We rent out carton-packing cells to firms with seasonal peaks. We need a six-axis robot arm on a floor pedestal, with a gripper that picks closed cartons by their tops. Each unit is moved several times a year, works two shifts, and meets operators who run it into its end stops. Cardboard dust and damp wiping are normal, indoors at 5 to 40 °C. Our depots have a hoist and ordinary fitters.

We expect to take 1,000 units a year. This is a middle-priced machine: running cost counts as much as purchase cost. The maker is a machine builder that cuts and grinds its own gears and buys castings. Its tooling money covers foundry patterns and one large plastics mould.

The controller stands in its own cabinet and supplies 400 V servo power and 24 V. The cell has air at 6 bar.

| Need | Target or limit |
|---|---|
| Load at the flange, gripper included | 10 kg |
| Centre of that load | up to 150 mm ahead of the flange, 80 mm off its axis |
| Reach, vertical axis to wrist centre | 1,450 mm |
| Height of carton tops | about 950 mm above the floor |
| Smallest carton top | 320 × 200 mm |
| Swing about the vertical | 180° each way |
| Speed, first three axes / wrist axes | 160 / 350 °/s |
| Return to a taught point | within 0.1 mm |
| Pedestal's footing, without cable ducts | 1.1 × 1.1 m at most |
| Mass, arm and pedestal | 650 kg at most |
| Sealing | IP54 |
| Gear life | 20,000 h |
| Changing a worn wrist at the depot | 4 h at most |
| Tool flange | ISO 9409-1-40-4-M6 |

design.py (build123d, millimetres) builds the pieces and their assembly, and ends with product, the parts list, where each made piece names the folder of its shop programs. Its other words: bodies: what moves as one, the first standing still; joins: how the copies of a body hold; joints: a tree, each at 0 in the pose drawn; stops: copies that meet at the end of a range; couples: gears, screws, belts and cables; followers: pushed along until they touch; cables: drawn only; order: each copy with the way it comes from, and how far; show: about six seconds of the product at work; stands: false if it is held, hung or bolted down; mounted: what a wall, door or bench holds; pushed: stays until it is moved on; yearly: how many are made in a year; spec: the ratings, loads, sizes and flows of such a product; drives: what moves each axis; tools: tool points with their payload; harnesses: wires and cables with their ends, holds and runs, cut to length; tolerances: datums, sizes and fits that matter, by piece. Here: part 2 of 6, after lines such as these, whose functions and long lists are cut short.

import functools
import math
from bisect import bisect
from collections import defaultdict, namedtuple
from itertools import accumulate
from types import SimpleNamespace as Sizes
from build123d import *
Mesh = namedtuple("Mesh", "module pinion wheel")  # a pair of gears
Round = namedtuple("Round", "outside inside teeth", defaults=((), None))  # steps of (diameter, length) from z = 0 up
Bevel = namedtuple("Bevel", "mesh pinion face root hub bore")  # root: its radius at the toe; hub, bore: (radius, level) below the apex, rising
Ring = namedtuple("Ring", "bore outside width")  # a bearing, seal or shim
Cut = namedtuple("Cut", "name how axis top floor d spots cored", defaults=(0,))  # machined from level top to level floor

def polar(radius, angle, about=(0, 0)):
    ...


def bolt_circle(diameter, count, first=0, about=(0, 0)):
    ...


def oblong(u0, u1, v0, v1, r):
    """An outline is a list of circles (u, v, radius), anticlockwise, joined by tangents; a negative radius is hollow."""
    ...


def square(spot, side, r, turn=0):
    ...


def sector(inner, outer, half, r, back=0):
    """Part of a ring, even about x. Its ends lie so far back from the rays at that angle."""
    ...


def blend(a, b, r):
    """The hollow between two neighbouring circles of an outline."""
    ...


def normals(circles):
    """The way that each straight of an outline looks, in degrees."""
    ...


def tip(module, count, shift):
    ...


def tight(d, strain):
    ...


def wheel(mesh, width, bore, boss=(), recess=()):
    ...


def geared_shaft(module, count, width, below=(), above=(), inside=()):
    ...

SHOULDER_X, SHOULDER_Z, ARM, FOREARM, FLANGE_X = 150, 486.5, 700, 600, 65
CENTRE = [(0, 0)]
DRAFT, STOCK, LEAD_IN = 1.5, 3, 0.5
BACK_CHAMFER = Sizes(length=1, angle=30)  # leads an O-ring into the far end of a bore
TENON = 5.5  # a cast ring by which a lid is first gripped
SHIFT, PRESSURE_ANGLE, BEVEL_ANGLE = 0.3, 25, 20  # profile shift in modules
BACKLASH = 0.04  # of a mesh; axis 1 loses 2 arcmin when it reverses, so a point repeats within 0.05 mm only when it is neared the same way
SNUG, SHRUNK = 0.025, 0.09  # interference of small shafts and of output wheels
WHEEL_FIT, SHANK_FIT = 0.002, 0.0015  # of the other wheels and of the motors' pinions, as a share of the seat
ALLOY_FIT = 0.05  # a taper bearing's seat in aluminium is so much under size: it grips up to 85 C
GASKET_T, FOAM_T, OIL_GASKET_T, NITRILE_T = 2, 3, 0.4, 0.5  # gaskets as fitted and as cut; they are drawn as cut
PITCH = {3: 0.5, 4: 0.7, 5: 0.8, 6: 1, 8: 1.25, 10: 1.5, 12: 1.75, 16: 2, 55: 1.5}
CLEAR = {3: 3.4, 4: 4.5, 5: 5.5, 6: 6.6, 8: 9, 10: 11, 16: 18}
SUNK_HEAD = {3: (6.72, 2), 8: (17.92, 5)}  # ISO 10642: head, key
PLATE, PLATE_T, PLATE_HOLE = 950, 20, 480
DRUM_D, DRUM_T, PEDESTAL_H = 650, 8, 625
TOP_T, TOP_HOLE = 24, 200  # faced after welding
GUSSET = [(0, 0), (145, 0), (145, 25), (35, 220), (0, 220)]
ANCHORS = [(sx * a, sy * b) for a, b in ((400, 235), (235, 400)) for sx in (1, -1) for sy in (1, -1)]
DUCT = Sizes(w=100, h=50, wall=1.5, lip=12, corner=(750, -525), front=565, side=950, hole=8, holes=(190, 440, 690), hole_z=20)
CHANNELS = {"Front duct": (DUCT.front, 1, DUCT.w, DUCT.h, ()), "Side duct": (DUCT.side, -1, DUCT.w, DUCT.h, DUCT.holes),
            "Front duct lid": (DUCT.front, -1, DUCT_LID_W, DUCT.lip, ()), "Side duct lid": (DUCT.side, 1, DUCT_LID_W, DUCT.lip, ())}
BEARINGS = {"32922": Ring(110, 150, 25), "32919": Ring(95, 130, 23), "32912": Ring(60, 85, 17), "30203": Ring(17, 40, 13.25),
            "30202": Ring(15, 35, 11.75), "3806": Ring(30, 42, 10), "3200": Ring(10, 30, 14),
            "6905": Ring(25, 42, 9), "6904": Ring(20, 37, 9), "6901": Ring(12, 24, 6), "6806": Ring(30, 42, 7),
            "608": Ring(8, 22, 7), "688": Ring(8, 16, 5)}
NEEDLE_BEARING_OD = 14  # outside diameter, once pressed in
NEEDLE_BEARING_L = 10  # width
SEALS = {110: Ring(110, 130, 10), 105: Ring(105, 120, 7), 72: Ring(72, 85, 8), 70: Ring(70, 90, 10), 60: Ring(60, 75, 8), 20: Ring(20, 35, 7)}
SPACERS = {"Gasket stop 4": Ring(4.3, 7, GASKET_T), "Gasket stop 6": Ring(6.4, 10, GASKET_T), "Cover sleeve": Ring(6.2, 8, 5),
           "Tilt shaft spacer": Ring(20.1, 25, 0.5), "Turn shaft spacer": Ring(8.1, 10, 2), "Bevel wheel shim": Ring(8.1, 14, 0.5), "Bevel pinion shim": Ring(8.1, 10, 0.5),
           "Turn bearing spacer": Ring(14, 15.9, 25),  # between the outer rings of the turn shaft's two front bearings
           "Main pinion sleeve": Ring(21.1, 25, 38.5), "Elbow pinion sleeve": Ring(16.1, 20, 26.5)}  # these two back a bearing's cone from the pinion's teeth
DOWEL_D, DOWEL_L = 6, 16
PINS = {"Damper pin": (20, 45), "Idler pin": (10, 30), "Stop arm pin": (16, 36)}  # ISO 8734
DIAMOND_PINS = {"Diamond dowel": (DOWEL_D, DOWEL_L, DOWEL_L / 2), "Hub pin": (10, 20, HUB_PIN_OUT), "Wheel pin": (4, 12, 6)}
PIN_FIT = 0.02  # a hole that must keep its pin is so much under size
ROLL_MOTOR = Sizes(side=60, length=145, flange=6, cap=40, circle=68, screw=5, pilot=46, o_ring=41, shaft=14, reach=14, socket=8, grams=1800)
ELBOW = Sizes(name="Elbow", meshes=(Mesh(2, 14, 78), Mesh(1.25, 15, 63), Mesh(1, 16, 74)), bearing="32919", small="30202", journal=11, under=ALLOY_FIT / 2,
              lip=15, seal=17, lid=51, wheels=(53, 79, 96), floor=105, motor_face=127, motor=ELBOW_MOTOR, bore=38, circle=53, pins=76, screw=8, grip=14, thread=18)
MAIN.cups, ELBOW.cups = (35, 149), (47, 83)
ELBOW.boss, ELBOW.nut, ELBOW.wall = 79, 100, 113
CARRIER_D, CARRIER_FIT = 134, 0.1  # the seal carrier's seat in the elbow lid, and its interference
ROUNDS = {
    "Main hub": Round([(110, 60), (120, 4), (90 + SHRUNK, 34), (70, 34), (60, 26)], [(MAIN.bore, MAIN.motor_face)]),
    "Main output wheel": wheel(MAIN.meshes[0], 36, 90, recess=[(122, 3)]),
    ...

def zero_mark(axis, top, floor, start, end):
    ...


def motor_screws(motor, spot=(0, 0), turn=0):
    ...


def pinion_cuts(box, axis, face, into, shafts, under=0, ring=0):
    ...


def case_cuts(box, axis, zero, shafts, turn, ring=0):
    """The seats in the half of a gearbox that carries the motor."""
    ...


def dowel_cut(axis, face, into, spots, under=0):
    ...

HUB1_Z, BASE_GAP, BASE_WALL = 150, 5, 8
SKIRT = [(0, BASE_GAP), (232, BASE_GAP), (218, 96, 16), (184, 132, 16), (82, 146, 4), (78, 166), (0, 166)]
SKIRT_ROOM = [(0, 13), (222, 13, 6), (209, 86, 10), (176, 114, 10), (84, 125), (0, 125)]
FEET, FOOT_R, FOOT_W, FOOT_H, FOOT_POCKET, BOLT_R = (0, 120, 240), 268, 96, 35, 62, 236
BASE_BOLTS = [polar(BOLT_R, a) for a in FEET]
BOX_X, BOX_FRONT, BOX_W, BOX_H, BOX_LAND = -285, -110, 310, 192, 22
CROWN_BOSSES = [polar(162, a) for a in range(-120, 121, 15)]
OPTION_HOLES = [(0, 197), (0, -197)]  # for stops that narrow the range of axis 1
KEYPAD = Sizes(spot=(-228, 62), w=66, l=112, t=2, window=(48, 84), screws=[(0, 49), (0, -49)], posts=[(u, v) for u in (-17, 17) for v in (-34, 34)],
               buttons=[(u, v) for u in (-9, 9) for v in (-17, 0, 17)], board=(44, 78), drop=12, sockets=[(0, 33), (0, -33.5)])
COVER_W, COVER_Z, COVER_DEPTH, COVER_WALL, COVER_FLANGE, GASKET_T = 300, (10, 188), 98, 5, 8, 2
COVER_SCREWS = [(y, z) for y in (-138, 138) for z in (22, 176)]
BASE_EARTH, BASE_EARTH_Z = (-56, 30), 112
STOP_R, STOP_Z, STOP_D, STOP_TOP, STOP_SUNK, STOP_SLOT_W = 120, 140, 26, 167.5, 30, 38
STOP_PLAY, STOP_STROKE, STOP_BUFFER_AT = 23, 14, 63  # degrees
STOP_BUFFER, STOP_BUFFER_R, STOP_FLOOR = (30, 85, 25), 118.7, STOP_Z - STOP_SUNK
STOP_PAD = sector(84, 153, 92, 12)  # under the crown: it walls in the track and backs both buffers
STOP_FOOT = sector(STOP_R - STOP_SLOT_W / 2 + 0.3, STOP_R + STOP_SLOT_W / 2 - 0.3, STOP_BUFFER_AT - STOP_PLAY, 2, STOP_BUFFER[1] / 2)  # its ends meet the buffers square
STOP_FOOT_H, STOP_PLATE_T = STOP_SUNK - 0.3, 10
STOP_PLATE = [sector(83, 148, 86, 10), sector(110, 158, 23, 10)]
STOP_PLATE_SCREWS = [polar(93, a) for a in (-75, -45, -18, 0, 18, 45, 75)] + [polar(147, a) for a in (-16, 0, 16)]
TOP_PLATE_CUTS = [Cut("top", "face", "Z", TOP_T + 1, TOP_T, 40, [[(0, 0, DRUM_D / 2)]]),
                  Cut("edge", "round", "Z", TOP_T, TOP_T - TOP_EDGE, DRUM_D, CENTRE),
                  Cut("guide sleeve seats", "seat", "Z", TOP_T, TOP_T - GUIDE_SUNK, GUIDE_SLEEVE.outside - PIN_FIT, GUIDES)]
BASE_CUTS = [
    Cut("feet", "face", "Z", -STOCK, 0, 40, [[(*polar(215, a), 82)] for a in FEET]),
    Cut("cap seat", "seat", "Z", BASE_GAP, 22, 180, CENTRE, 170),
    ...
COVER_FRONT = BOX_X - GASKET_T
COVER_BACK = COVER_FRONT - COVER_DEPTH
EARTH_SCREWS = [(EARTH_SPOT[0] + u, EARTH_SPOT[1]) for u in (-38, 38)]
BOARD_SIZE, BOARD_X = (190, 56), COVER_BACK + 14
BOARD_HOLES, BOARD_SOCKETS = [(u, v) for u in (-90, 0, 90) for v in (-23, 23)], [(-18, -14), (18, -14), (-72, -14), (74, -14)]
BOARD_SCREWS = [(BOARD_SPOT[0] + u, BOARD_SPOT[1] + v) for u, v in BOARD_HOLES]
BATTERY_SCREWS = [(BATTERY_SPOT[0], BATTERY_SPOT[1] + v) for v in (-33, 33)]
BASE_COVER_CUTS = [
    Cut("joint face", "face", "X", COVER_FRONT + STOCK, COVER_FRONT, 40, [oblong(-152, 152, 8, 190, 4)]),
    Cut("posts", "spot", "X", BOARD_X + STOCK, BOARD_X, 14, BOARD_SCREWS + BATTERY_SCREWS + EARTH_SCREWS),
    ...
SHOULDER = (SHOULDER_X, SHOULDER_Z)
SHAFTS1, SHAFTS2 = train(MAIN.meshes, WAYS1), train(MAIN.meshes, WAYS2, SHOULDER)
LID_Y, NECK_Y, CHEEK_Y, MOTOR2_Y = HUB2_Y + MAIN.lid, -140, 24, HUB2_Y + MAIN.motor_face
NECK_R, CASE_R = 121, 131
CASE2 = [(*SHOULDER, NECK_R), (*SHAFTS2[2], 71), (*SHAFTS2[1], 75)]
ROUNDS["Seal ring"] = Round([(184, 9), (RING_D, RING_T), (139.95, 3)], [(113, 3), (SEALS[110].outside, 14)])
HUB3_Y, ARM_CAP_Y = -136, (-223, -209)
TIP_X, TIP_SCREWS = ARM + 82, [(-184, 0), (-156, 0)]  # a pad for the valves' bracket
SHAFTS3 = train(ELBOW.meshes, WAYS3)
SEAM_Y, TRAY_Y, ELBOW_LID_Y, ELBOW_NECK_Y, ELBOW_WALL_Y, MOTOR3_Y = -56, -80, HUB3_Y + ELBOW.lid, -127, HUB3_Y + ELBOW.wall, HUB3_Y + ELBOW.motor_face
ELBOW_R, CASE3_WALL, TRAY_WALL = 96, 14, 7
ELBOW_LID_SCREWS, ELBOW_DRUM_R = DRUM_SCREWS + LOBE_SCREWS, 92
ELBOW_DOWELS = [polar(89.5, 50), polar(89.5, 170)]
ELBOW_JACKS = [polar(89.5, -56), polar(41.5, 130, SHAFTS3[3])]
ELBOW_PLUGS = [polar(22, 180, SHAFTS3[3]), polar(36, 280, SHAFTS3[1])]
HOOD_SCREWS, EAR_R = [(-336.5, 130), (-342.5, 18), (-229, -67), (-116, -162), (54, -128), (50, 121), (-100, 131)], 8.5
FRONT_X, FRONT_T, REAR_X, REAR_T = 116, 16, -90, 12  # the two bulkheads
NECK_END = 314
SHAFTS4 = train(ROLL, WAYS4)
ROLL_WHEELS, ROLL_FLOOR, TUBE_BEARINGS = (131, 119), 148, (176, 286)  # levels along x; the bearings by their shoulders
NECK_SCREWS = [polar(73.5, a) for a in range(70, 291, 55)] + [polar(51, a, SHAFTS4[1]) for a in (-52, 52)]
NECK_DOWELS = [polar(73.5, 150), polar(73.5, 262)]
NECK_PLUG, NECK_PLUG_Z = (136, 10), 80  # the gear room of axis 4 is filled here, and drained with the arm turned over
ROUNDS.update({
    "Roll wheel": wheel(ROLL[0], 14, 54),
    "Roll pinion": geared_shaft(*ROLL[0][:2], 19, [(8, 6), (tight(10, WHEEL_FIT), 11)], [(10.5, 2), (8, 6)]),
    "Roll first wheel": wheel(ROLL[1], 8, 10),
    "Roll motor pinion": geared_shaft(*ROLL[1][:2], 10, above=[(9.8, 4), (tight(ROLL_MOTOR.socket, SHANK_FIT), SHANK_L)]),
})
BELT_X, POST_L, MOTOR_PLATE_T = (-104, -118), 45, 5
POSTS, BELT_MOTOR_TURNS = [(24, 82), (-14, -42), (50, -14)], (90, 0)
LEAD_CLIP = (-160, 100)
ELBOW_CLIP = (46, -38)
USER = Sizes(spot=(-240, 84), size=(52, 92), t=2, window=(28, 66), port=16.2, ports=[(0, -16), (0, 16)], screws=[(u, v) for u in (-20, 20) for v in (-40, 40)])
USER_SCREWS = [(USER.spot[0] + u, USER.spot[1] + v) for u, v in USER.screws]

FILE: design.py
ELBOW_HOUSING_CUTS = [
    Cut("lid face", "face", "Y", ELBOW_LID_Y - STOCK, ELBOW_LID_Y, 63, [oblong(-188, 98, -160, 98, 40)]),
    Cut("seat of motor 3", "pocket", "Y", MOTOR3_Y + STOCK + 1, MOTOR3_Y, 20, square(SHAFTS3[3], 96, 11)),
    *case_cuts(ELBOW, "Y", HUB3_Y, SHAFTS3, 0),
    Cut("hub bearing seat", "seat", "Y", ELBOW_WALL_Y, HUB3_Y + ELBOW.cups[1], BEARINGS["32912"].outside - ALLOY_FIT, CENTRE),
    Cut("way for the hub", "bore", "Y", HUB3_Y + ELBOW.cups[1], HUB3_Y + ELBOW.boss - 1, 77, CENTRE),
    Cut("lid screws", "tap", "Y", ELBOW_LID_Y, ELBOW_LID_Y + 12, 5, ELBOW_LID_SCREWS),
    dowel_cut("Y", ELBOW_LID_Y, 1, ELBOW_DOWELS, PIN_FIT),
    Cut("lead clip", "tap through", "Y", TRAY_Y, TRAY_Y + TRAY_WALL + 1, 5, [LEAD_CLIP]),
    Cut("user window", "pocket", "Y", TRAY_Y, TRAY_Y + TRAY_WALL + 1, 12, oblong(*(s + way * w / 2 for s, w in zip(USER.spot, USER.window) for way in (-1, 1)), 7)),
    Cut("user panel screws", "tap through", "Y", TRAY_Y, TRAY_Y + TRAY_WALL + 1, 4, USER_SCREWS),
    Cut("cover screws", "tap", "Y", SEAM_Y, SEAM_Y - 13, 6, HOOD_SCREWS),
    Cut("face for the clip post", "pocket", "Y", 61, 36, 20, oblong(REAR_X + REAR_T, REAR_X + REAR_T + 21, -64, -21, 10.4)),
    Cut("seat of motor 4", "pocket", "Y", 121, 6, 20, oblong(FRONT_X - FRONT_T - 21, FRONT_X - FRONT_T, -100, 110, 10.4)),
    Cut("neck face", "face", "X", FRONT_X + 8, FRONT_X, 63, [oblong(-88, 124, -90, 100, 20)]),
    Cut("shaft seal seat", "seat", "X", FRONT_X, FRONT_X - 24, SEALS[20].outside, CENTRE),
    Cut("pinion bearing seat", "seat", "X", FRONT_X, FRONT_X - 7, 22, SHAFTS4[1:2]),
    Cut("relief under the bearing", "spot", "X", FRONT_X - 7, FRONT_X - 8, 17, SHAFTS4[1:2]),
    Cut("pilot of motor 4", "seat", "X", FRONT_X, FRONT_X - FRONT_T - 1, ROLL_MOTOR.pilot, SHAFTS4[2:]),
    Cut("lead-in for the O-ring of motor 4", "back chamfer", "X", FRONT_X - FRONT_T + BACK_CHAMFER.length, FRONT_X - FRONT_T, ROLL_MOTOR.pilot, SHAFTS4[2:]),
    Cut("screws of motor 4", "tap through", "X", FRONT_X, FRONT_X - FRONT_T, 5, motor_screws(ROLL_MOTOR, SHAFTS4[2])),
    Cut("neck screws", "tap", "X", FRONT_X, FRONT_X - 11.5, 6, NECK_SCREWS[:4]),
    Cut("neck screws", "tap through", "X", FRONT_X, FRONT_X - FRONT_T, 6, NECK_SCREWS[4:]),
    dowel_cut("X", FRONT_X, -1, NECK_DOWELS, PIN_FIT),
    Cut("rear face", "pocket", "X", REAR_X - 6, REAR_X, 20, oblong(-22, 68, -49.5, 102, 10.4)),
    Cut("shaft bearing seat", "seat", "X", REAR_X, REAR_X + 9.5, 37, CENTRE),
    Cut("way for the shaft", "bore", "X", REAR_X + 9.5, REAR_X + 18, 31, CENTRE),
    Cut("clip post", "tap through", "X", REAR_X, REAR_X + REAR_T, 5, [ELBOW_CLIP]),
    Cut("posts", "tap", "X", REAR_X, REAR_X + 20, 6, POSTS),
]
HOOD_HOLES = Cut("holes of the cover screws", "drill", "Y", SEAM_Y, TRAY_Y, 5, HOOD_SCREWS)
CARRIER_Y = HUB3_Y + ELBOW.lip + ROUNDS["Seal carrier"].outside[0][1]
ELBOW_LID_CUTS = [
    Cut("joint face", "face", "Y", ELBOW_LID_Y + STOCK, ELBOW_LID_Y, 63, [oblong(-188, 132, -160, 98, 30)]),
    *pinion_cuts(ELBOW, "Y", ELBOW_LID_Y, -1, SHAFTS3),
    Cut("way for the hub", "bore", "Y", ELBOW_LID_Y, HUB3_Y + ELBOW.cups[0] - 1, 119, CENTRE, 85),
    Cut("tenon", "bore", "Y", ELBOW_NECK_Y - TENON, ELBOW_NECK_Y + 1, 124, CENTRE, 85),
    Cut("seat of the seal carrier", "seat", "Y", ELBOW_NECK_Y, CARRIER_Y, CARRIER_D, CENTRE, 85),
    Cut("hub bearing seat", "ground", "Y", CARRIER_Y, HUB3_Y + ELBOW.cups[0], BEARINGS[ELBOW.bearing].outside, CENTRE, 85),
    Cut("jacking threads", "tap", "Y", ELBOW_LID_Y, ELBOW_LID_Y - 16, 5, ELBOW_JACKS),
    Cut("lid screws", "drill", "Y", ELBOW_LID_Y, ELBOW_LID_Y - 16, CLEAR[5], ELBOW_LID_SCREWS),
    dowel_cut("Y", ELBOW_LID_Y, -1, ELBOW_DOWELS),
    Cut("counterbores", "spot", "Y", ELBOW_NECK_Y - 1, ELBOW_LID_Y - 15, 9.5, ELBOW_LID_SCREWS + ELBOW_JACKS),
    Cut("face of the oil plug", "spot", "Y", ELBOW_LID_Y - 19, ELBOW_LID_Y - 13, 18, ELBOW_PLUGS),
    Cut("oil plug", "tap", "Y", ELBOW_LID_Y, ELBOW_LID_Y - 14, 10, ELBOW_PLUGS),
    zero_mark("Y", ELBOW_NECK_Y, ELBOW_NECK_Y + 3, (0, ELBOW_DRUM_R + 2), (0, 75)),
]
NECK_CUTS = [
    Cut("front face", "face", "X", NECK_END + STOCK, NECK_END, 63, [[(0, 0, 58)]]),
    Cut("seal seat", "seat", "X", NECK_END, NECK_END - 10, SEALS[70].outside, CENTRE, 66),
    Cut("front bearing seat", "seat", "X", NECK_END - 10, TUBE_BEARINGS[1], BEARINGS["32912"].outside - ALLOY_FIT, CENTRE, 66),
    Cut("counterbores", "spot", "X", 215, FRONT_X + 40, 12, NECK_SCREWS),
    Cut("joint face", "face", "X", FRONT_X - STOCK, FRONT_X, 63, [oblong(-86, 124, -88, 98, 20)]),
    Cut("room for the nut's socket", "bore", "X", ROLL_FLOOR, ROLL_FLOOR + 10, 98, CENTRE, 66),
    Cut("rear bearing seat", "seat", "X", ROLL_FLOOR + 10, TUBE_BEARINGS[0], BEARINGS["32912"].outside - ALLOY_FIT, CENTRE, 66),
    Cut("pinion bearing seat", "seat", "X", ROLL_FLOOR, ROLL_FLOOR + 7, 22, SHAFTS4[1:2]),
    Cut("relief under the bearing", "spot", "X", ROLL_FLOOR + 7, ROLL_FLOOR + 8, 17, SHAFTS4[1:2]),
    Cut("neck screws", "drill", "X", FRONT_X, FRONT_X + 41, CLEAR[6], NECK_SCREWS),
    dowel_cut("X", FRONT_X, 1, NECK_DOWELS),
    zero_mark("X", NECK_END, NECK_END - 5, (0, 57), (0, 53)),
    Cut("face of the oil plug", "spot", "Z", NECK_PLUG_Z + 7, NECK_PLUG_Z, 20, [NECK_PLUG]),
    Cut("oil plug", "tap through", "Z", NECK_PLUG_Z, NECK_PLUG_Z - 20, 10, [NECK_PLUG]),
]

# ---------------------------------------------------------------- wrist: from the wrist centre
WRIST_PINION, WRIST_IDLER, WRIST_WHEEL = 15, 36, 72  # module 1
IDLER_X = -(WRIST_WHEEL + WRIST_IDLER) / 2
BEVEL_X = IDLER_X - (WRIST_IDLER + WRIST_PINION) / 2
# With a load factor of 1.5 the mitres' flanks bear 1130 MPa at rated torque and 1460 at the peak, their roots 315 and 525.
TILT_BEVEL, TURN_BEVEL, MITRE = Mesh(1.25, 20, 48), Mesh(1.25, 12, 32), Mesh(2, 19, 19)
BEVEL_ADDENDUM, BEVEL_PLAY = 0.8, 0.04  # in modules: stub teeth; each pair is lapped together after hardening
MITRE_WAY, MITRE_BACK, CROSS_FACE = 40, 21, 28  # the bores that the mitres pass; their backs, and the face against the cross wheel
WRIST_BACK, WRIST_D, WRIST_PILOT = -118, 114, 82
FORK_Y, POCKET_Y, GEAR_Y, SIDE_Y, SIDE_T, TILT_Y, TILT_R, NOSE_R = 29, 43, 45.5, 56, 3, 27, 37, 27
CHEEK = [(0, 0, 50), (-88, 0, 26)]
# The fork swells from the cheeks to its middle, where it runs into the round flange: y, then the radius at axis 5 and the rear circle.
FORK_BODY = [(y, [(0, 0, nose), (x, 0, r)]) for y, nose, x, r in ((0, 56, -65, 51), (20, 55.3, -68, 48), (40, 53.4, -76, 39), (SIDE_Y + 2.5, 48.6, -89, 24.5))]
SIDE_DOME = [(0, 1.5), (3, 2.6), (7, 6.5), (10, 12.5), (12, 21)]  # the covers: height, and how far they have drawn in
FORK = [(55, 60, 8), (-52, 60, 8), (-48, 13, -8), (-48, -13, -8), (-52, -60, 8), (55, -60, 8)]
DAMPER_HOLE = Cut("damper holes", "blind", "Z", 0, -5, 5, CENTRE)
RETAINER_T, RETAINER_SCREWS = 2, bolt_circle(58, 3) + [(IDLER_X - 7, v) for v in (-12, 12)]
GEAR_POCKET = [(0, 0, 39), blend((0, 0, 39), (IDLER_X, 0, 20.5), 7), (IDLER_X, 0, 20.5), (BEVEL_X, 0, 17.5), (IDLER_X, 0, 20.5), blend((IDLER_X, 0, 20.5), (0, 0, 39), 7)]
SIDE_SCREWS = [polar(43.8, 50), (-42, 28), (-105, 0), (-42, -28), polar(43.8, -50)]
WRIST_SCREWS, WRIST_PIN, WRIST_PLUG, WRIST_PLUG_Z = [(y, z) for y in (-20, 20) for z in (-46, 46)], [(0, 50)], (-92, 0), 53
WRIST_SCREW_X, WRIST_CHANNEL = WRIST_BACK + 12, Sizes(w=14, floor=39)  # with axis 5 at zero, a straight driver reaches the screws through the fork
TILT_SCREWS, TILT_PINS = bolt_circle(19, 4, 45), bolt_circle(22, 2, 90)
TOOL_SCREWS, TOOL_DOWEL = bolt_circle(40, 4, 45), [(20, 0)]  # ISO 9409-1-40-4-M6
SEAL_PLATE, WRIST_O_RING = Ring(88.4, WRIST_D, 2), 2.5  # the steel plate is ground to set the depth of the bevel pinions, and its bore holds the O-ring
CROSS_PINS, CROSS_PIN_FLOOR, CROSS_Y, CROSS_SCREW_Y, CROSS_TURN = bolt_circle(20, 2), 11.5, 23, 44, 180  # the cross wheel is piloted, pinned and screwed to its mitre gear
TUBE_FACE = FOREARM + WRIST_BACK - SEAL_PLATE.width
TUBE_START, TUBE_THREAD = ROLL_WHEELS[0] - 1, (146, 160)  # M60 x 2 for the lock nut
# The forearm tube as (radius, x): turned spindle, cast body, turned flange.
TUBE_SPINDLE = [(26.5, TUBE_START), (27 + SHRUNK / 2, TUBE_START + 1), (27 + SHRUNK / 2, 145), (28.5, 145), (28.5, 146), (30, 147.5), (30, 303), (34.5, 303), (35, 304), (35, 316), (52, 316)]
TUBE_BODY = [(52, 328, 10), (43, 372, 150), (39, 450, 14), (44, TUBE_FACE - 16)]
TUBE_FLANGE = [(44, TUBE_FACE - 12), (57, TUBE_FACE - 12), (57, TUBE_FACE - 0.5), (56.5, TUBE_FACE), (40.98, TUBE_FACE), (40.98, 485), (40.5, 485.5)]
TUBE_BORE = [(19, 485.5), (18.5, 485), (18.5, 457.5), (17.5, 457.5), (17.5, 449.5), (14, 449.5)]
TUBE_ROOM = [(14, 442, 3), (31, 438, 6), (36, 372, 100), (42, 332, 6), (18, 326, 4)]
PINION_X = FOREARM + BEVEL_X  # the apex of the first bevel pairs, on the upper arm
SHAFT_SPANS = (BELT_X[0] - 6, PINION_X - 34.5), (BELT_X[1] - 14, PINION_X - 19)
PAIR_SEAT = 2 * BEARINGS["688"].width + SPACERS["Turn bearing spacer"].width  # in the tilt shaft, for the pair of bearings that carries the overhung turn pinion
ROUNDS.update({
    "Wrist pinion": geared_shaft(1, WRIST_PINION, 10, [(8 + SNUG, 15.2), (10, 13.8), (12.5, 2)]),
    "Wrist idler": wheel(Mesh(1, WRIST_PINION, WRIST_IDLER), NEEDLE_BEARING_L, NEEDLE_BEARING_OD - SNUG),
    "Tilt wheel": geared_shaft(1, WRIST_WHEEL, 9, [(30, 18), (33, 3)]),
    "Cross wheel": geared_shaft(1, WRIST_WHEEL, 9, [(9.98, CROSS_FACE - CROSS_Y), (30, 15), (33, 3)]),
    "Tilt sleeve": Round([(35, 6)], [(30 - SNUG, 6)]),
    "Cross sleeve": Round([(33, 1), (35, 4)], [(30 - SNUG, 5)]),
    "Tool flange": Round([(10, 7.5), (12, 4.5), (tight(14, WHEEL_FIT), 44), (25, 23), (30, 4), (50, 11)], [(0, 88), (25, 6)]),  # ISO 9409-1-40-4-M6
    "Tilt shaft": Round([(20, SHAFT_SPANS[0][1] - SHAFT_SPANS[0][0])], [(16, 5), (14, 5), (12, SHAFT_SPANS[0][1] - SHAFT_SPANS[0][0] - 15 - PAIR_SEAT), (14, 5), (16, PAIR_SEAT)]),
    "Turn shaft": Round([(8, SHAFT_SPANS[1][1] - SHAFT_SPANS[1][0])]),
})
FLANGE_L = sum(length for _, length in ROUNDS["Tool flange"].outside)
TOOL_FLANGE_CUTS = [Cut("tool screws", "tap through", "Z", FLANGE_L, FLANGE_L - 11, 6, TOOL_SCREWS), Cut("dowel hole", "ream", "Z", FLANGE_L, FLANGE_L - 7, 6, TOOL_DOWEL),
                    zero_mark("Z", FLANGE_L, FLANGE_L - 8, (0, -28), (0, -25.5))]
CROSS_WHEEL_CUTS = [Cut("counterbore", "spot", "Z", 32, CROSS_SCREW_Y - CROSS_Y, 11, CENTRE), Cut("screw", "drill", "Z", CROSS_SCREW_Y - CROSS_Y, 0, CLEAR[6], CENTRE),
                    Cut("jacking threads", "tap through", "Z", 32, 23, 5, bolt_circle(48, 2)), Cut("pin holes", "ream", "Z", CROSS_FACE - CROSS_Y, CROSS_PIN_FLOOR, 4 - PIN_FIT, CROSS_PINS)]
TILT_WHEEL_CUTS = [Cut("counterbores", "spot", "Z", 30, 18, 9.5, TILT_SCREWS), Cut("screws", "drill", "Z", 18, 0, CLEAR[5], TILT_SCREWS),
                   Cut("way for the reamer", "spot", "Z", 30, 10, 4.5, TILT_PINS), Cut("pin holes", "ream", "Z", 10, -1, 4, TILT_PINS)]
KEY_LEVELS = {"Tilt shaft": BELT_X[0] + 8.5 - SHAFT_SPANS[0][0], "Turn shaft": BELT_X[1] - SHAFT_SPANS[1][0]}
WHEEL_HUB = [(6.8, -28.5), (6.8, -21.5), (10, -21)]
BEVELS = {  # the tilt pinion grips its shaft behind the bearing that lies in it, and is relieved over that
    "Tilt bevel pinion": Bevel(TILT_BEVEL, True, 7, 0.52, [(12.6, -54), (12.6, -30)],
                               [(10.4, -54), (10 - SNUG / 2, -53.6), (10 - SNUG / 2, -42), (10.1, -42), (10.1, -34.5), (6.5, -34.5)]),
    "Tilt bevel wheel": Bevel(TILT_BEVEL, False, 7, 0.56, [*WHEEL_HUB, (10, -18), (27, -17), (29, -14.9)], [(4.4, -28.5), (4, -28.1)]),
    "Turn bevel pinion": Bevel(TURN_BEVEL, True, 6, 0.52, [(5.2, -34), (6, -32.5), (6, -20.6)], [(4.4, -34), (4 - SNUG / 2, -33.6), (4 - SNUG / 2, -18.7), (0, -18.7)]),
    "Turn bevel wheel": Bevel(TURN_BEVEL, False, 6, 0.52, [*WHEEL_HUB, (10, -13), (18, -12), (19.1, -9.9)], [(4.4, -28.5), (4, -28.1)]),
    "Cross mitre": Bevel(MITRE, True, 9, 0.82, [(14.6, -CROSS_FACE), (15, 0.4 - CROSS_FACE), (15, -MITRE_BACK), (17, -MITRE_BACK)], [(5, -CROSS_FACE), (5, 0.5 - CROSS_Y), (0, 0.5 - CROSS_Y)]),
    "Flange mitre": Bevel(MITRE, False, 9, 0.82, [(12.5, -27), (12.5, -MITRE_BACK), (17, -MITRE_BACK)], [(7.4, -27), (7, -26.6)]),
}
CROSS_MITRE_CUTS = [Cut("pin holes", "ream", "Z", -CROSS_FACE, 6 - CROSS_FACE, DIAMOND_PINS["Wheel pin"][0], CROSS_PINS), Cut("screw", "tap through", "Z", 0.5 - CROSS_Y, -14, 6, CENTRE)]
TILT_BORE = [(24.03, 16), (20, 2), (MITRE_WAY, 56), (42, 12)]  # from x = -33
TILT_CUTS = [
    Cut("left flat", "face", "Y", TILT_R + 1, TILT_Y, 63, [[(0, 0, 30)]]),
    Cut("wheel pilot", "seat", "Y", TILT_Y, TILT_Y - 2, 30, CENTRE),
    Cut("wheel screws", "tap through", "Y", TILT_Y - 2, 15, 5, TILT_SCREWS),
    Cut("wheel pins", "ream", "Y", TILT_Y - 2, TILT_Y - 8.2, 4 - PIN_FIT, TILT_PINS),
    zero_mark("Y", NOSE_R, NOSE_R - 1.5, (55, 0), (44, 0)),
    Cut("right flat", "face", "Y", -TILT_R - 1, -TILT_Y, 63, [[(0, 0, 30)]]),
    Cut("bearing seat", "seat", "Y", -TILT_Y, -MITRE_BACK, BEARINGS["6806"].outside, CENTRE),
    Cut("way for the mitre gear", "bore", "Y", -MITRE_BACK, -13.5, MITRE_WAY, CENTRE),
    Cut("room for its toe", "bore", "Y", -13.5, -8, 32, CENTRE),
]


def cheek_cuts(side):
    floor = side * POCKET_Y
    return [Cut("cover face", "face", "Y", side * (SIDE_Y + 7), side * SIDE_Y, 63, [oblong(-126, 54, -54, 54, 10)]),
            Cut("gear pocket", "pocket", "Y", side * SIDE_Y, floor, 12, GEAR_POCKET),
            Cut("wheel bearing seat", "seat", "Y", floor, side * (FORK_Y - 1), BEARINGS["3806"].outside, CENTRE),
            Cut("pinion bearing seat", "seat", "Y", floor, side * FORK_Y, BEARINGS["3200"].outside, [(BEVEL_X, 0)]),
            Cut("way for the pinion", "drill", "Y", side * FORK_Y, side * 20, 20, [(BEVEL_X, 0)]),
            Cut("idler pin", "ream", "Y", floor, side * (SIDE_Y - PINS["Idler pin"][1]), PINS["Idler pin"][0] - PIN_FIT, [(IDLER_X, 0)]),
            Cut("retainer screws", "tap", "Y", floor, floor - side * 7, 3, RETAINER_SCREWS),
            Cut("cover screws", "tap", "Y", side * SIDE_Y, side * (SIDE_Y - 9), 4, SIDE_SCREWS)]


WRIST_CUTS = [
    Cut("tube face", "face", "X", WRIST_BACK - 6, WRIST_BACK, 63, [[(0, 0, 60)]]),
    Cut("tube pilot", "seat", "X", WRIST_BACK, WRIST_BACK + 4, WRIST_PILOT, CENTRE, 40),
    Cut("tube screws", "drill", "X", WRIST_BACK, WRIST_SCREW_X + 4, CLEAR[6], WRIST_SCREWS),
    Cut("faces of the tube screws", "spot", "X", WRIST_SCREW_X + 8, WRIST_SCREW_X, 12, WRIST_SCREWS),
    *(Cut("screw channel", "pocket", "Z", math.copysign(WRIST_D / 2, z), math.copysign(WRIST_CHANNEL.floor, z), 10,
          oblong(WRIST_SCREW_X + 1, -42, y - WRIST_CHANNEL.w / 2, y + WRIST_CHANNEL.w / 2, 5.5)) for y, z in WRIST_SCREWS),
    zero_mark("X", 55, 52, (FORK_Y - 2, 0), (FORK_Y + 10, 0)),
    dowel_cut("X", WRIST_BACK, 1, WRIST_PIN),
    *cheek_cuts(1), *cheek_cuts(-1),
    Cut("face of the oil plug", "spot", "Z", WRIST_D / 2, WRIST_PLUG_Z, 20, [WRIST_PLUG]),
    Cut("oil plug", "tap through", "Z", WRIST_PLUG_Z, 32, 10, [WRIST_PLUG]),
]
WRIST_COVER_CUTS = [Cut("joint face", "face", "Z", -2, 0, 63, [oblong(-116, 52, -52, 52, 10)]), Cut("cover screws", "drill", "Z", 0, 10, CLEAR[4], SIDE_SCREWS),
                    Cut("counterbores", "spot", "Z", 12, SIDE_T, 10, SIDE_SCREWS)]
TUBE_CUTS = [Cut("wrist screws", "tap through", "X", TUBE_FACE, TUBE_FACE - 12, 6, WRIST_SCREWS), dowel_cut("X", TUBE_FACE, -1, WRIST_PIN),
             zero_mark("Z", 52, 50.5, (NECK_END, 0), (NECK_END + 10, 0))]

# ---------------------------------------------------------------- valves, as on the lower arm
# Their bracket stands on the tip of the lower arm, where the upper arm passes it through the whole range of axis 3
VALVE_BRACKET = Sizes(t=3, foot=16, back=-28, side=[(0, -196), (20, -196), (58, -158, 20), (122, -158, 6), (122, -108, 6), (56, -108, 4), (44, -132, 6), (20, -140), (0, -140)])
MANIFOLD, MANIFOLD_SPOT = (62, 20, 56), (TIP_X + 88, -119)
MANIFOLD_SCREWS = [(-22, 0), (22, 0)]
VALVE, VALVE_LEVELS, COIL_L = (56, 26, 22), (16, 40), 32  # one valve feeds the ejector, the other blows the work off the cups
VALVE_SCREWS = [(-14, -7), (14, 7)]
COIL_GLAND = (VALVE[0] / 2 + COIL_L + 2, -22, 0)
PORT = Sizes(d=10, pitch=1, deep=7)  # M10 x 1
FITTING_L, ELBOW_FITTING = 18, Sizes(high=13, out=17)

# ---------------------------------------------------------------- vacuum gripper: z from the tool flange outward, y to the arm's left
ADAPTER_H, SPIGOT = 30, (24.97, 4)  # ISO 9409-1-40-4-M6 on both faces
GRIPPER_DOWEL = [(-u, v) for u, v in TOOL_DOWEL]
ROUNDS["Tool adapter"] = Round([SPIGOT, (56, ADAPTER_H), SPIGOT])
ADAPTER_CUTS = [Cut("tool screws", "drill", "Z", SPIGOT[1], SPIGOT[1] + ADAPTER_H, CLEAR[6], TOOL_SCREWS),
                Cut("dowel hole", "ream", "Z", SPIGOT[1], SPIGOT[1] + ADAPTER_H + 1, DOWEL_D, GRIPPER_DOWEL)]
TOOL_PLATE = Sizes(w=80, t=20, ends=(-50, 130), grip=11)
TOOL_UNDER = ADAPTER_H + TOOL_PLATE.t
EJECTOR, EJECTOR_SPOT, EJECTOR_SCREWS, EJECTOR_SINK = (36, 48, 62), (0, 47), [(0, -9), (0, 15)], 2
EJECTOR_PORTS = [(side, v, z) for side in (1, -1) for v, z in ((-1, 12), (8, 36))]  # one for each cup
TEE_SPOT, TEE_H, TOOL_CLIP = (0, 90), 34, (8, 10)
CUP_BRACKET = Sizes(t=4, w=32, drop=50, reach=104, screws=[(-8, 10), (8, 10)], cups=(44, 86))
CUP = Sizes(d=35, high=36, collar=8, stem=12)
TOOL_PLATE_CUTS = [
    Cut("adapter pilot", "seat", "Z", 0, SPIGOT[1] + 1, 25, CENTRE), dowel_cut("Z", 0, 1, GRIPPER_DOWEL),
    *(Cut(name, how, "Z", 0, floor, d, [(u, EJECTOR_SPOT[1] + v) for u, v in EJECTOR_SCREWS])
      for name, how, floor, d in (("sinks of the ejector screws", "spot", EJECTOR_SINK, 10), ("ejector screws", "drill", TOOL_PLATE.t, CLEAR[5]))),
    Cut("clip screw", "tap", "Y", TOOL_PLATE.ends[1], TOOL_PLATE.ends[1] - 11, 5, [TOOL_CLIP]),
    Cut("counterbores", "spot", "Z", TOOL_PLATE.t, TOOL_PLATE.grip, 11, TOOL_SCREWS), Cut("tool screws", "drill", "Z", TOOL_PLATE.grip, 0, CLEAR[6], TOOL_SCREWS),
    *(Cut("bracket screws", "tap", "X", side * TOOL_PLATE.w / 2, side * (TOOL_PLATE.w / 2 - 14), 5, CUP_BRACKET.screws) for side in (1, -1)),
]
VACUUM_PORT = Cut("port of the tee and the switch", "tap through", "Z", 0, TOOL_PLATE.t, PORT.d, [TEE_SPOT])


# ================================================================ sketches and features
def point(axis, spot, level):
    u, v = spot[:2]
    return Vector({"X": (level, u, v), "Y": (u, level, v), "Z": (u, v, level)}[axis])


def on(axis, spot, level, way=1, turn=0):
    """A place whose z runs along the axis (way: 1 or -1) and whose x points toward turn."""
    return Plane(point(axis, spot, level), point(axis, polar(1, turn), 0), point(axis, (0, 0), way)).location


def tangents(circles, grow=0):
    """For each circle of an outline: where its arc begins, its middle, and where it ends."""
    circles = [(u, v, r + grow) for u, v, r in circles]
    ways, arcs = normals(circles), []
    for c, start, end in zip(circles, ways[-1:] + ways, ways):
        sweep = (end - start) % 360 if c[2] > 0 else -((start - end) % 360)
        arcs.append([polar(c[2], start + sweep * part, c) for part in (0, 0.5, 1)])
    return arcs


def outline(circles, axis="Z", level=0, grow=0):
    if len(circles) == 1:
        return Face(Wire.make_circle(circles[0][2] + grow, Plane(on(axis, circles[0], level))))
    arcs = [[point(axis, p, level) for p in arc] for arc in tangents(circles, grow)]
    return Face(Wire([edge for a, b in zip(arcs, arcs[1:] + arcs[:1]) for edge in (Edge.make_three_point_arc(*a), Edge.make_line(a[2], b[0]))]))


def round_end(solid, way, radius):
    end = max(solid.faces().filter_by(GeomType.PLANE), key=lambda face: face.normal_at().dot(way))
    return solid.fillet(radius, end.edges())


def drafted(circles, axis, start, end, edge=0, grow=0, draft=DRAFT, to=None):
    """A pad that narrows from start to end (or runs to another outline), with its far edge rounded."""
    shrink = 0 if to else abs(end - start) * math.tan(math.radians(draft))
    if len(circles) == 1 and not to:
        r = circles[0][2] + grow
        solid = Solid.make_cone(r, r - shrink, abs(end - start), Plane(on(axis, circles[0], start, math.copysign(1, end - start))))
    else:
        solid = Solid.make_loft([outline(circles, axis, start, grow).outer_wire(), outline(to or circles, axis, end, grow - shrink).outer_wire()], ruled=True)
    return round_end(solid, point(axis, (0, 0), end - start), edge) if edge else solid


def flowing(sections, axis, grow=0):
    """A smooth solid through (level, outline)."""
    return Solid.make_loft([outline(circles, axis, level, grow).outer_wire() for level, circles in sections])


def corners(points):
    """Each corner of a polygon as [point], or as [start, middle, end] where it has a radius as its third number."""
    out = []
    for before, p, after in zip(points[-1:] + points, points, points[1:] + points[:1]):
        here = Vector(p[:2])
        if len(p) == 2:
            out.append([here])
            continue
        a, b = (Vector(before[:2]) - here).normalized(), (Vector(after[:2]) - here).normalized()
        half = math.acos(a.dot(b)) / 2
        out.append([here + a * p[2] / math.tan(half), here + (a + b).normalized() * (p[2] / math.sin(half) - p[2]), here + b * p[2] / math.tan(half)])
    return out


def figure(points, plane=Plane.XY):
    bends, edges = corners(list(points)), []
    for a, b in zip(bends, bends[1:] + bends[:1]):
        edges += [Edge.make_three_point_arc(*a)] if len(a) == 3 else []
        edges += [Edge.make_line(a[-1], b[0])] if (a[-1] - b[0]).length > 1e-6 else []
    return plane * Face(Wire(edges))


def half_section(points, place=Location()):
    """A face through (radius, level), to be revolved about the z of its place."""
    return place * figure(points, Plane.XZ)


def spun(points, place=Location()):
    return Solid.revolve(half_section(points), 360, Axis.Z).moved(place)


ALONG_X = on("X", (0, 0), 0)


def stepped(steps, inside=False, start=0, lead=LEAD_IN):
    """The (radius, level) line of turned steps, with a lead-in on each proud corner."""
    line, way = [], -1 if inside else 1
    radii, levels = [d / 2 for d, _ in steps], list(accumulate((length for _, length in steps), initial=start))
    for k, r in enumerate(radii):
        low, high = (min(lead, 0.4 * way * (r - radii[n])) if 0 <= n < len(radii) else lead for n in (k - 1, k + 1))
        line += [(r - way * low, levels[k]), (r, levels[k] + low)] if low > 0 and r else [(r, levels[k])]
        line += [(r, levels[k + 1] - high), (r - way * high, levels[k + 1])] if high > 0 and r else [(r, levels[k + 1])]
    return line

def tooth_angle(module, count, shift, radius, pressure=PRESSURE_ANGLE, play=BACKLASH):
    """Half the angle that an involute tooth fills at that radius."""
    pitch, alpha = module * count / 2, math.radians(pressure)
    there = math.acos(min(pitch * math.cos(alpha) / radius, 1))
    return math.degrees((math.pi / 2 + 2 * shift * math.tan(alpha) - play / 2 / module) / count + math.tan(alpha) - alpha - math.tan(there) + there)


def tooth_gaps(teeth):
    """The ring that a hob takes from the blank."""
    module, count, shift = teeth[:3]
    root, top = module * (count / 2 - 1.25 + shift), tip(module, count, shift) / 2 + 0.05 * module
    base = module * count / 2 * math.cos(math.radians(PRESSURE_ANGLE))
    radii = [root, base, (base + top) / 2, top] if base > root + 0.05 else [root, (root + top) / 2, top]
    flanks = [[polar(r, 360 * k / count + way * tooth_angle(module, count, shift, r)) for r in radii] for k in range(count) for way in (-1, 1)]
    edges = []
    for k, (flank, after) in enumerate(zip(flanks, flanks[1:] + flanks[:1])):
        rising = [Edge.make_line(*flank[:2])] * (len(radii) > 3) + [Edge.make_three_point_arc(*flank[-3:])]
        edges += rising[::-1] + [Edge.make_line(flank[0], after[0])] if k % 2 else rising + [Edge.make_line(flank[-1], after[-1])]
    return Pos(0, 0, teeth.start) * Face(Wire.make_circle(top + module), [Wire(edges)])


def drilled_depth(cut):
    """Diameter and depth of the hole under a tap or reamer."""
    depth = abs(cut.top - cut.floor)
    return (round(cut.d - 0.2, 1), depth + 1) if cut.how == "ream" else (cut.d - PITCH[cut.d], depth + 2.5 * PITCH[cut.d])


def removed(cut):
    """What a machining feature takes away."""
    way, depth, r = math.copysign(1, cut.top - cut.floor), abs(cut.top - cut.floor), cut.d / 2
    if cut.how in ("face", "pocket", "track"):
        return [Solid.extrude(outline(area, cut.axis, cut.floor), point(cut.axis, (0, 0), way * (depth + 0.5)))
                for area in (cut.spots if cut.how == "face" else [cut.spots])]
    if cut.how == "notch":
        return removed(cut._replace(how="pocket", spots=[(*spot, r) for spot in cut.spots]))
    if cut.how in ("tap", "ream"):
        core, bottom = drilled_depth(cut)
        shape = [(0, 0.2), (r, 0.2), (r, -depth), (core / 2, -depth), (core / 2, -bottom), (0, -bottom - 0.18 * core)]
    elif cut.how in ("seat", "ground"):  # a bearing seat that is too wide for the boring head is jig ground
        shape = [(0, 0.2), (r + LEAD_IN + 0.2, 0.2), (r, -LEAD_IN), (r, -depth), (0, -depth)]
    elif cut.how == "back chamfer":
        flare = math.tan(math.radians(BACK_CHAMFER.angle))
        shape = [(0, 0.2), (r - 0.2 * flare, 0.2), (r + (depth + 0.2) * flare, -depth - 0.2), (0, -depth - 0.2)]
    elif cut.how == "blind":
        shape = [(0, 0.5), (r, 0.5), *((u, -depth - 0.5 - 0.3 * cut.d) for u in (r, 0))]
    elif cut.how == "round":
        shape = [(r - depth, 1), (r + 1, 1), (r + 1, -depth), (r, -depth), (r, 0, depth), (r - depth, 0)]
    elif cut.how == "spigot":
        shape = [(r, 0), (r + 20, 0), (r + 20, -depth), (r, -depth)]
    else:
        shape = [(0, 0.2), (r, 0.2), (r, -depth), (0, -depth)]
    return [spun(shape, on(cut.axis, spot, cut.top, way)) for spot in cut.spots]


def machine(cuts):
    """Cuts the listed features from the part that is being built."""
    for cut in cuts:
        add(removed(cut), mode=Mode.SUBTRACT)


def section(x, y0, y1, z0, z1, n, mid, slope):
    """The outline across X at x. n: 2 an ellipse, 6 nearly square. Both halves lean in from mid by slope, the draft."""
    y, half, edges = (y0 + y1) / 2, (y1 - y0) / 2, []
    for high in z1 - mid, z0 - mid:
        lean = min(slope * abs(high), 0.6 * half)
        turns = [k * math.pi / 400 for k in range(401)]
        rise = [abs(math.sin(t)) ** (2 / n) if 0 < k < 400 else 0 for k, t in enumerate(turns)]
        fine = [(x, y + (half - lean * r) * math.copysign(abs(math.cos(t)) ** (2 / n), math.cos(t)), mid + high * r) for t, r in zip(turns, rise)]
        run = [0, *accumulate(math.dist(a, b) for a, b in zip(fine, fine[1:]))]
        spots = [(bisect(run, s := run[-1] * k / 12) - 1, s) for k in range(1, 12)]
        between = [Vector(fine[i]) + (Vector(fine[i + 1]) - Vector(fine[i])) * ((s - run[i]) / (run[i + 1] - run[i])) for i, s in spots]
        ways = [Vector(0, -lean, way * high).normalized() * (run[-1] / 12) for way in (1, -1)]
        edges.append(Edge.make_spline([Vector(fine[0]), *between, Vector(fine[-1])], ways, parameters=list(range(13)), scale=False))
    return Wire(edges)


def barrel(row, depth):
    """Rows that close an end as a barrel about y."""
    x, y0, y1, z0, z1, n, mid = row
    return [(x + depth * (1 - math.sqrt(1 - f * f)), y0, y1, mid + (z0 - mid) * f, mid + (z1 - mid) * f, n, mid)
            for f in (0.04, 0.12, 0.2, 0.3, 0.4, 0.5, 0.6, 0.7, 0.8, 0.87, 0.93, 0.97, 0.99, 1)]


def even(rows):
    """Rows at even steps, on curves that pass through the given ones and never overshoot them."""
    steps = [math.hypot(b[0] - a[0], max(abs(v - u) for u, v in zip(a[1:5], b[1:5]))) for a, b in zip(rows, rows[1:])]
    rates = [[(v - u) / h for u, v in zip(a, b)] for a, b, h in zip(rows, rows[1:], steps)]
    slopes = [rates[0], *([2 * p * q / (p + q) if p * q > 0 else 0 for p, q in zip(a, b)] for a, b in zip(rates, rates[1:])), rates[-1]]
    out, count = [], min(max(round(sum(steps) / 15), 20), 40)
    for i in range(count):
        s, k = i * sum(steps) / (count - 1), 0
        while k < len(steps) - 1 and s > steps[k]:
            s, k = s - steps[k], k + 1
        t, h = s / steps[k], steps[k]
        out.append([(1 + 2 * t) * (1 - t) ** 2 * a + t * (1 - t) ** 2 * h * p + t * t * (3 - 2 * t) * b + t * t * (t - 1) * h * q
                    for a, b, p, q in zip(rows[k], rows[k + 1], slopes[k], slopes[k + 1])])
    return out


def sculpted(rows, wall=0, start=None, end=None, draft=DRAFT):
    """A smooth solid along X through rows (x, y0, y1, z0, z1, n, mid); with wall, the room inside it."""
    def neighbours(rows):
        return [(rows[max(k - 1, 0)], rows[min(k + 1, len(rows) - 1)]) for k in range(len(rows))]

    rows = [(r[0], *(r[i] + wall * math.hypot(1, (b[i] - a[i]) / (b[0] - a[0])) * (1 if i % 2 else -1) for i in range(1, 5)), *r[5:])
            for r, (a, b) in zip(rows, neighbours(rows))]
    for way, radius in (1, start), (-1, end):
        first, *rest = rows[::way]
        rows = ((barrel((first[0] + way * wall, *first[1:]), way * (radius - wall)) if radius else [first]) + rest)[::way]
    rows = even(rows)
    steep = [min(math.hypot(1, max(abs(b[1] - a[1]), abs(b[2] - a[2])) / (b[0] - a[0])), 4) for a, b in neighbours(rows)]
    return Solid.make_loft([section(*r, math.tan(math.radians(draft)) * s) for r, s in zip(rows, steep)])


# ================================================================ pedestal
def make_floor_plate():
    with BuildPart() as plate:
        with BuildSketch():
            RectangleRounded(PLATE, PLATE, 5)
            Circle(PLATE_HOLE / 2, mode=Mode.SUBTRACT)
            with Locations(ANCHORS):
                Circle(10, mode=Mode.SUBTRACT)
        extrude(amount=PLATE_T)
    return plate.part


def make_drum():
    with BuildPart() as drum:
        with BuildSketch():
            Circle(DRUM_D / 2)
            Circle(DRUM_D / 2 - DRUM_T, mode=Mode.SUBTRACT)
        extrude(amount=PEDESTAL_H - PLATE_T - TOP_T)
    return drum.part


def make_top_plate():
    with BuildPart() as plate:
        with BuildSketch():
            Circle(DRUM_D / 2)
            Circle(TOP_HOLE / 2, mode=Mode.SUBTRACT)
            with Locations(BASE_BOLTS):
                Circle(8, mode=Mode.SUBTRACT)  # M16
        extrude(amount=TOP_T)
        machine(TOP_PLATE_CUTS[1:])
    return plate.part


def make_gusset():
    with BuildPart() as gusset:
        with BuildSketch():
            Polygon(*GUSSET, align=None)
        extrude(amount=PLATE_T)
    return gusset.part


def duct_plan(length, hand, w, reach):
    """Trunking along x, mitred at the origin between its bends, out to that reach on either side. The outer wall of one hand closes the corner."""
    flat = w / 2 - 2 * DUCT.wall
    corner = [(-w / 2, reach), (-w / 2, flat)] if hand > 0 else [(-flat, reach)]
    return figure([(u, hand * v) for u, v in ((length, reach), *corner, (-flat, flat), (flat, -flat), (w / 2, -flat), (w / 2, -reach), (length, -reach))][::hand])


def channel(length, hand, w, h, holes=()):
    with BuildPart() as trunking:
        outer, inner = ([(-r, h), (-r, low, bend), (r, low, bend), (r, h)] for r, low, bend in ((w / 2, 0, 2 * DUCT.wall), (w / 2 - DUCT.wall, DUCT.wall, DUCT.wall)))
        extrude(figure(outer + inner[::-1], Plane.YZ), amount=length, both=True)
        extrude(duct_plan(length, hand, w, w), amount=h + 1, both=True, mode=Mode.INTERSECT)
        for side in (1, -1) * bool(holes):
            machine([Cut("fixing holes", "drill", "Y", side * w / 2, 0, DUCT.hole, [(u, DUCT.hole_z) for u in holes])])
    return trunking.part


def make_front_duct():
    return channel(*CHANNELS["Front duct"])


def make_side_duct():
    return channel(*CHANNELS["Side duct"])


def make_front_duct_lid():
    return channel(*CHANNELS["Front duct lid"])


def make_side_duct_lid():
    return channel(*CHANNELS["Side duct lid"])


# ================================================================ base
@functools.cache
def base_casting():
    with BuildPart() as casting:
        add(drafted(oblong(BOX_X - 5.5, BOX_FRONT, -BOX_W / 2, BOX_W / 2, 7), "Z", BASE_GAP, BOX_H, to=oblong(BOX_X - 2, BOX_FRONT - 4, -COVER_W / 2 - 1, COVER_W / 2 + 1, 7), edge=4))
        revolve(half_section([(0, 130), (156, 130), (174, BOX_H + 1), (0, BOX_H + 1)]), mode=Mode.SUBTRACT)
        revolve(half_section(SKIRT))
        sole = oblong(165, FOOT_R, -FOOT_W / 2, FOOT_W / 2, 14)
        knee = oblong(166, FOOT_R - 2, -FOOT_W / 2 + 1, FOOT_W / 2 - 1, 14)
        with Locations([Rot(0, 0, a) for a in FEET]):
            add(drafted(sole, "Z", BASE_GAP, -STOCK))
            add(drafted(sole, "Z", BASE_GAP, FOOT_H + 9, to=knee))
            add(drafted(knee, "Z", FOOT_H + 9, 136, to=oblong(166, 200, -FOOT_W / 2 + 4, FOOT_W / 2 - 4, 14), edge=4))
            add(drafted(oblong(200, 320, -FOOT_POCKET / 2 - 3, FOOT_POCKET / 2 + 3, 18), "Z", 200, FOOT_H + STOCK, edge=4), mode=Mode.SUBTRACT)
        add([drafted([(*spot, 13)], "Z", 126, 146, edge=4, draft=5) for spot in CROWN_BOSSES if abs(spot[1]) > 60])
        add([drafted([(*spot, 21)], "Z", 96, 131, edge=3, draft=3) for spot in OPTION_HOLES])
        add([drafted(part, "Z", 128, STOP_Z + STOCK, grow=0.5) for part in STOP_PLATE])
    return casting.part


@functools.cache
def base_core():
    with BuildPart() as core:
        add(drafted(oblong(BOX_X + 16, BOX_FRONT - 12, -BOX_W / 2 + BASE_WALL, BOX_W / 2 - BASE_WALL, 14), "Z", 13.5, BOX_H - 9, edge=5))
        revolve(half_section([(0, 112), (160, 112), (183, BOX_H), (0, BOX_H)]), mode=Mode.SUBTRACT)
        revolve(half_section(SKIRT_ROOM))
        with Locations([Rot(0, 0, a) for a in FEET]):
            add(drafted(oblong(192, 320, -FOOT_POCKET / 2 - 11, FOOT_POCKET / 2 + 11, 24), "Z", 200, 0), mode=Mode.SUBTRACT)
        add([drafted([(*spot, 22)], "Z", 135, 96, edge=5) for spot in OPTION_HOLES], mode=Mode.SUBTRACT)
        add([drafted(STOP_PAD, "Z", 135, STOP_FLOOR - 12, edge=5), drafted([(*BASE_EARTH, 7)], "Z", 135, BASE_EARTH_Z - 2)], mode=Mode.SUBTRACT)
        revolve(half_section([(0, 0), (104, 0), (100, 19, 3), (0, 19)]), mode=Mode.SUBTRACT)
        revolve(half_section([(0, -25), (84, -25), (86, BASE_GAP), (86, 30), (0, 30)]))
        extrude(outline(oblong(-COVER_W / 2 + 14, COVER_W / 2 - 14, BOX_LAND, BOX_H - 16, 30), "X", BOX_X + 30), amount=70, dir=(-1, 0, 0))
    return core.part


def make_base():
    with BuildPart() as base:
        add(base_casting())
        add(base_core(), mode=Mode.SUBTRACT)
        machine(BASE_CUTS)
    return base.part


def make_stop_pin():
    with BuildPart() as stop:
        extrude(outline(STOP_FOOT), amount=STOP_FOOT_H, dir=(0, 0, 1))
        with Locations((STOP_R, 0)):
            Cylinder(STOP_D / 2, STOP_TOP - STOP_FLOOR, align=(Align.CENTER, Align.CENTER, Align.MIN))
        chamfer(stop.edges().sort_by(Axis.Z)[-1], LEAD_IN)
    return stop.part


def make_stop_plate():
    r = STOP_D / 2 + 0.8
    with BuildPart() as plate:
        with BuildSketch():
            add([outline(part) for part in STOP_PLATE])
            add(outline(sector(STOP_R - r, STOP_R + r, STOP_PLAY + STOP_STROKE, 10, -r)), mode=Mode.SUBTRACT)
        extrude(amount=STOP_PLATE_T)
        with Locations([(*spot, STOP_PLATE_T) for spot in STOP_PLATE_SCREWS]):
            CounterSinkHole(CLEAR[8] / 2, SUNK_HEAD[8][0] / 2, counter_sink_angle=90)
    return plate.part


def notched(u, v0, v1, notch=27, r=12):
    """An oblong whose corners give way to the screws."""
    circles = []
    for su, sv, v in (1, 1, v1), (-1, 1, v1), (-1, -1, v0), (1, -1, v0):
        corner = [(su * (u - r), v - sv * (notch + r), r), (su * (u - notch + 10), v - sv * (notch - 10), -9), (su * (u - notch - r), v - sv * r, r)]
        circles += corner[::su * sv]
    return circles


COVER_TUB = notched(COVER_W / 2 - 1, COVER_Z[0] + 1, COVER_Z[1] - 1)


@functools.cache
def base_cover_casting():
    with BuildPart() as casting:
        add(drafted(oblong(-COVER_W / 2, COVER_W / 2, *COVER_Z, 8), "X", COVER_FRONT + STOCK, COVER_FRONT - COVER_FLANGE - 2))
        add(drafted(COVER_TUB, "X", COVER_FRONT, COVER_BACK - 2, edge=7))
    return casting.part


@functools.cache
def base_cover_core():
    with BuildPart() as core:
        add(drafted(COVER_TUB, "X", COVER_FRONT + STOCK + 1, COVER_BACK + COVER_WALL, grow=-COVER_WALL, edge=3))
        add([drafted([(*spot, 6 if spot in EARTH_SCREWS else 4.2)], "X", COVER_BACK + 2, BOARD_X + 2, draft=3) for spot in BOARD_SCREWS + BATTERY_SCREWS + EARTH_SCREWS], mode=Mode.SUBTRACT)
    return core.part


def make_base_cover():
    with BuildPart() as cover:
        add(base_cover_casting())
        add(base_cover_core(), mode=Mode.SUBTRACT)
        machine(BASE_COVER_CUTS)
    return cover.part


def make_base_gasket():
    with BuildPart() as gasket:
        with BuildSketch():
            add(outline(oblong(-COVER_W / 2, COVER_W / 2, *COVER_Z, 8)))
            add(outline(oblong(-COVER_W / 2 + 14, COVER_W / 2 - 14, BOX_LAND, BOX_H - 16, 30)), mode=Mode.SUBTRACT)
            with Locations(COVER_SCREWS):
                Circle(SPACERS["Gasket stop 6"].outside / 2, mode=Mode.SUBTRACT)
        extrude(amount=FOAM_T)
    return gasket.part


def make_brake_panel():
    with BuildPart() as panel:
        with BuildSketch():
            RectangleRounded(KEYPAD.w, KEYPAD.l, 9)
            for spots, d in (KEYPAD.screws, CLEAR[4]), (KEYPAD.posts, CLEAR[3]), (KEYPAD.buttons, 14):
                with Locations(spots):
                    Circle(d / 2, mode=Mode.SUBTRACT)
        extrude(amount=KEYPAD.t)
    return panel.part


def make_brake_membrane():
    with BuildPart() as membrane:  # the buttons are pressed through it
        add(block((KEYPAD.w, KEYPAD.l, FOAM_T), KEYPAD.screws, SPACERS["Gasket stop 4"].outside, 9))
        with Locations(KEYPAD.posts):
            Hole(3)
    return membrane.part


def board(size, holes):
    with BuildPart() as laminate:
        with BuildSketch():
            Rectangle(*size)
            with Locations(holes):
                Circle(1.6, mode=Mode.SUBTRACT)
        extrude(amount=1.6)
    return laminate.part


def make_brake_board():
    return board(KEYPAD.board, KEYPAD.posts)


def make_measurement_board():
    return board(BOARD_SIZE, BOARD_HOLES)


# ================================================================ frame
def gear_room(shafts, radii, r=12):
    """The outline round the wheels of a train."""
    main, *lobes = [(*spot, radius) for spot, radius in zip(shafts, radii)]
    if (shafts[1][0] - main[0]) * (shafts[2][1] - main[1]) < (shafts[1][1] - main[1]) * (shafts[2][0] - main[0]):
        lobes.reverse()
    return [main, blend(main, lobes[0], r), *lobes, blend(lobes[-1], main, r)]


def column_section(rear, front, right, left):
    """It is longest on the parting, so that the pattern draws."""
    r = min(left, 40)
    return [(front - r, 0, r), (front - 13 - left ** 2 / 280, left - 12, 12), (rear + 13 + left / 12, left - 12, 12), (rear + r, 0, r),
            (rear + 18, right + 14, 14), (front - 16 - right ** 2 / 340, right + 14, 14)]


def shoulder_case():
    with BuildPart() as case:
        add(drafted(CASE2, "Y", 0, LID_Y - STOCK, grow=2.4))
        add(drafted(CASE2, "Y", 0, CHEEK_Y - 2, grow=2.4, edge=16))
        barrel_side = [(0, LID_Y + 2), (NECK_R - 2, LID_Y + 2), (CASE_R - 1.5, -58, 60), (CASE_R, 0), (CASE_R - 0.7, CHEEK_Y, 20), (0, CHEEK_Y)]
        add(spun(barrel_side, on("Y", SHOULDER, 0)))
        fillet(case.edges(Select.NEW), 20)
        left, parting, seat = case.part, Plane(on("Y", (0, 0), 0)), square(SHAFTS2[3], 116, 12)
        split(bisect_by=parting, keep=Keep.BOTTOM)
        add(drafted(seat, "Y", 0, -80, to=square((SHAFTS2[3][0] + 16, SHAFTS2[3][1] - 34), 116, 40)))  # the motor's seat runs out into the case
        fillet([edge for edge in case.edges(Select.NEW) if edge.center().Y < -0.1], 15)
        add([left.split(parting), drafted(seat, "Y", 0, MOTOR2_Y + STOCK)])
    return case.part
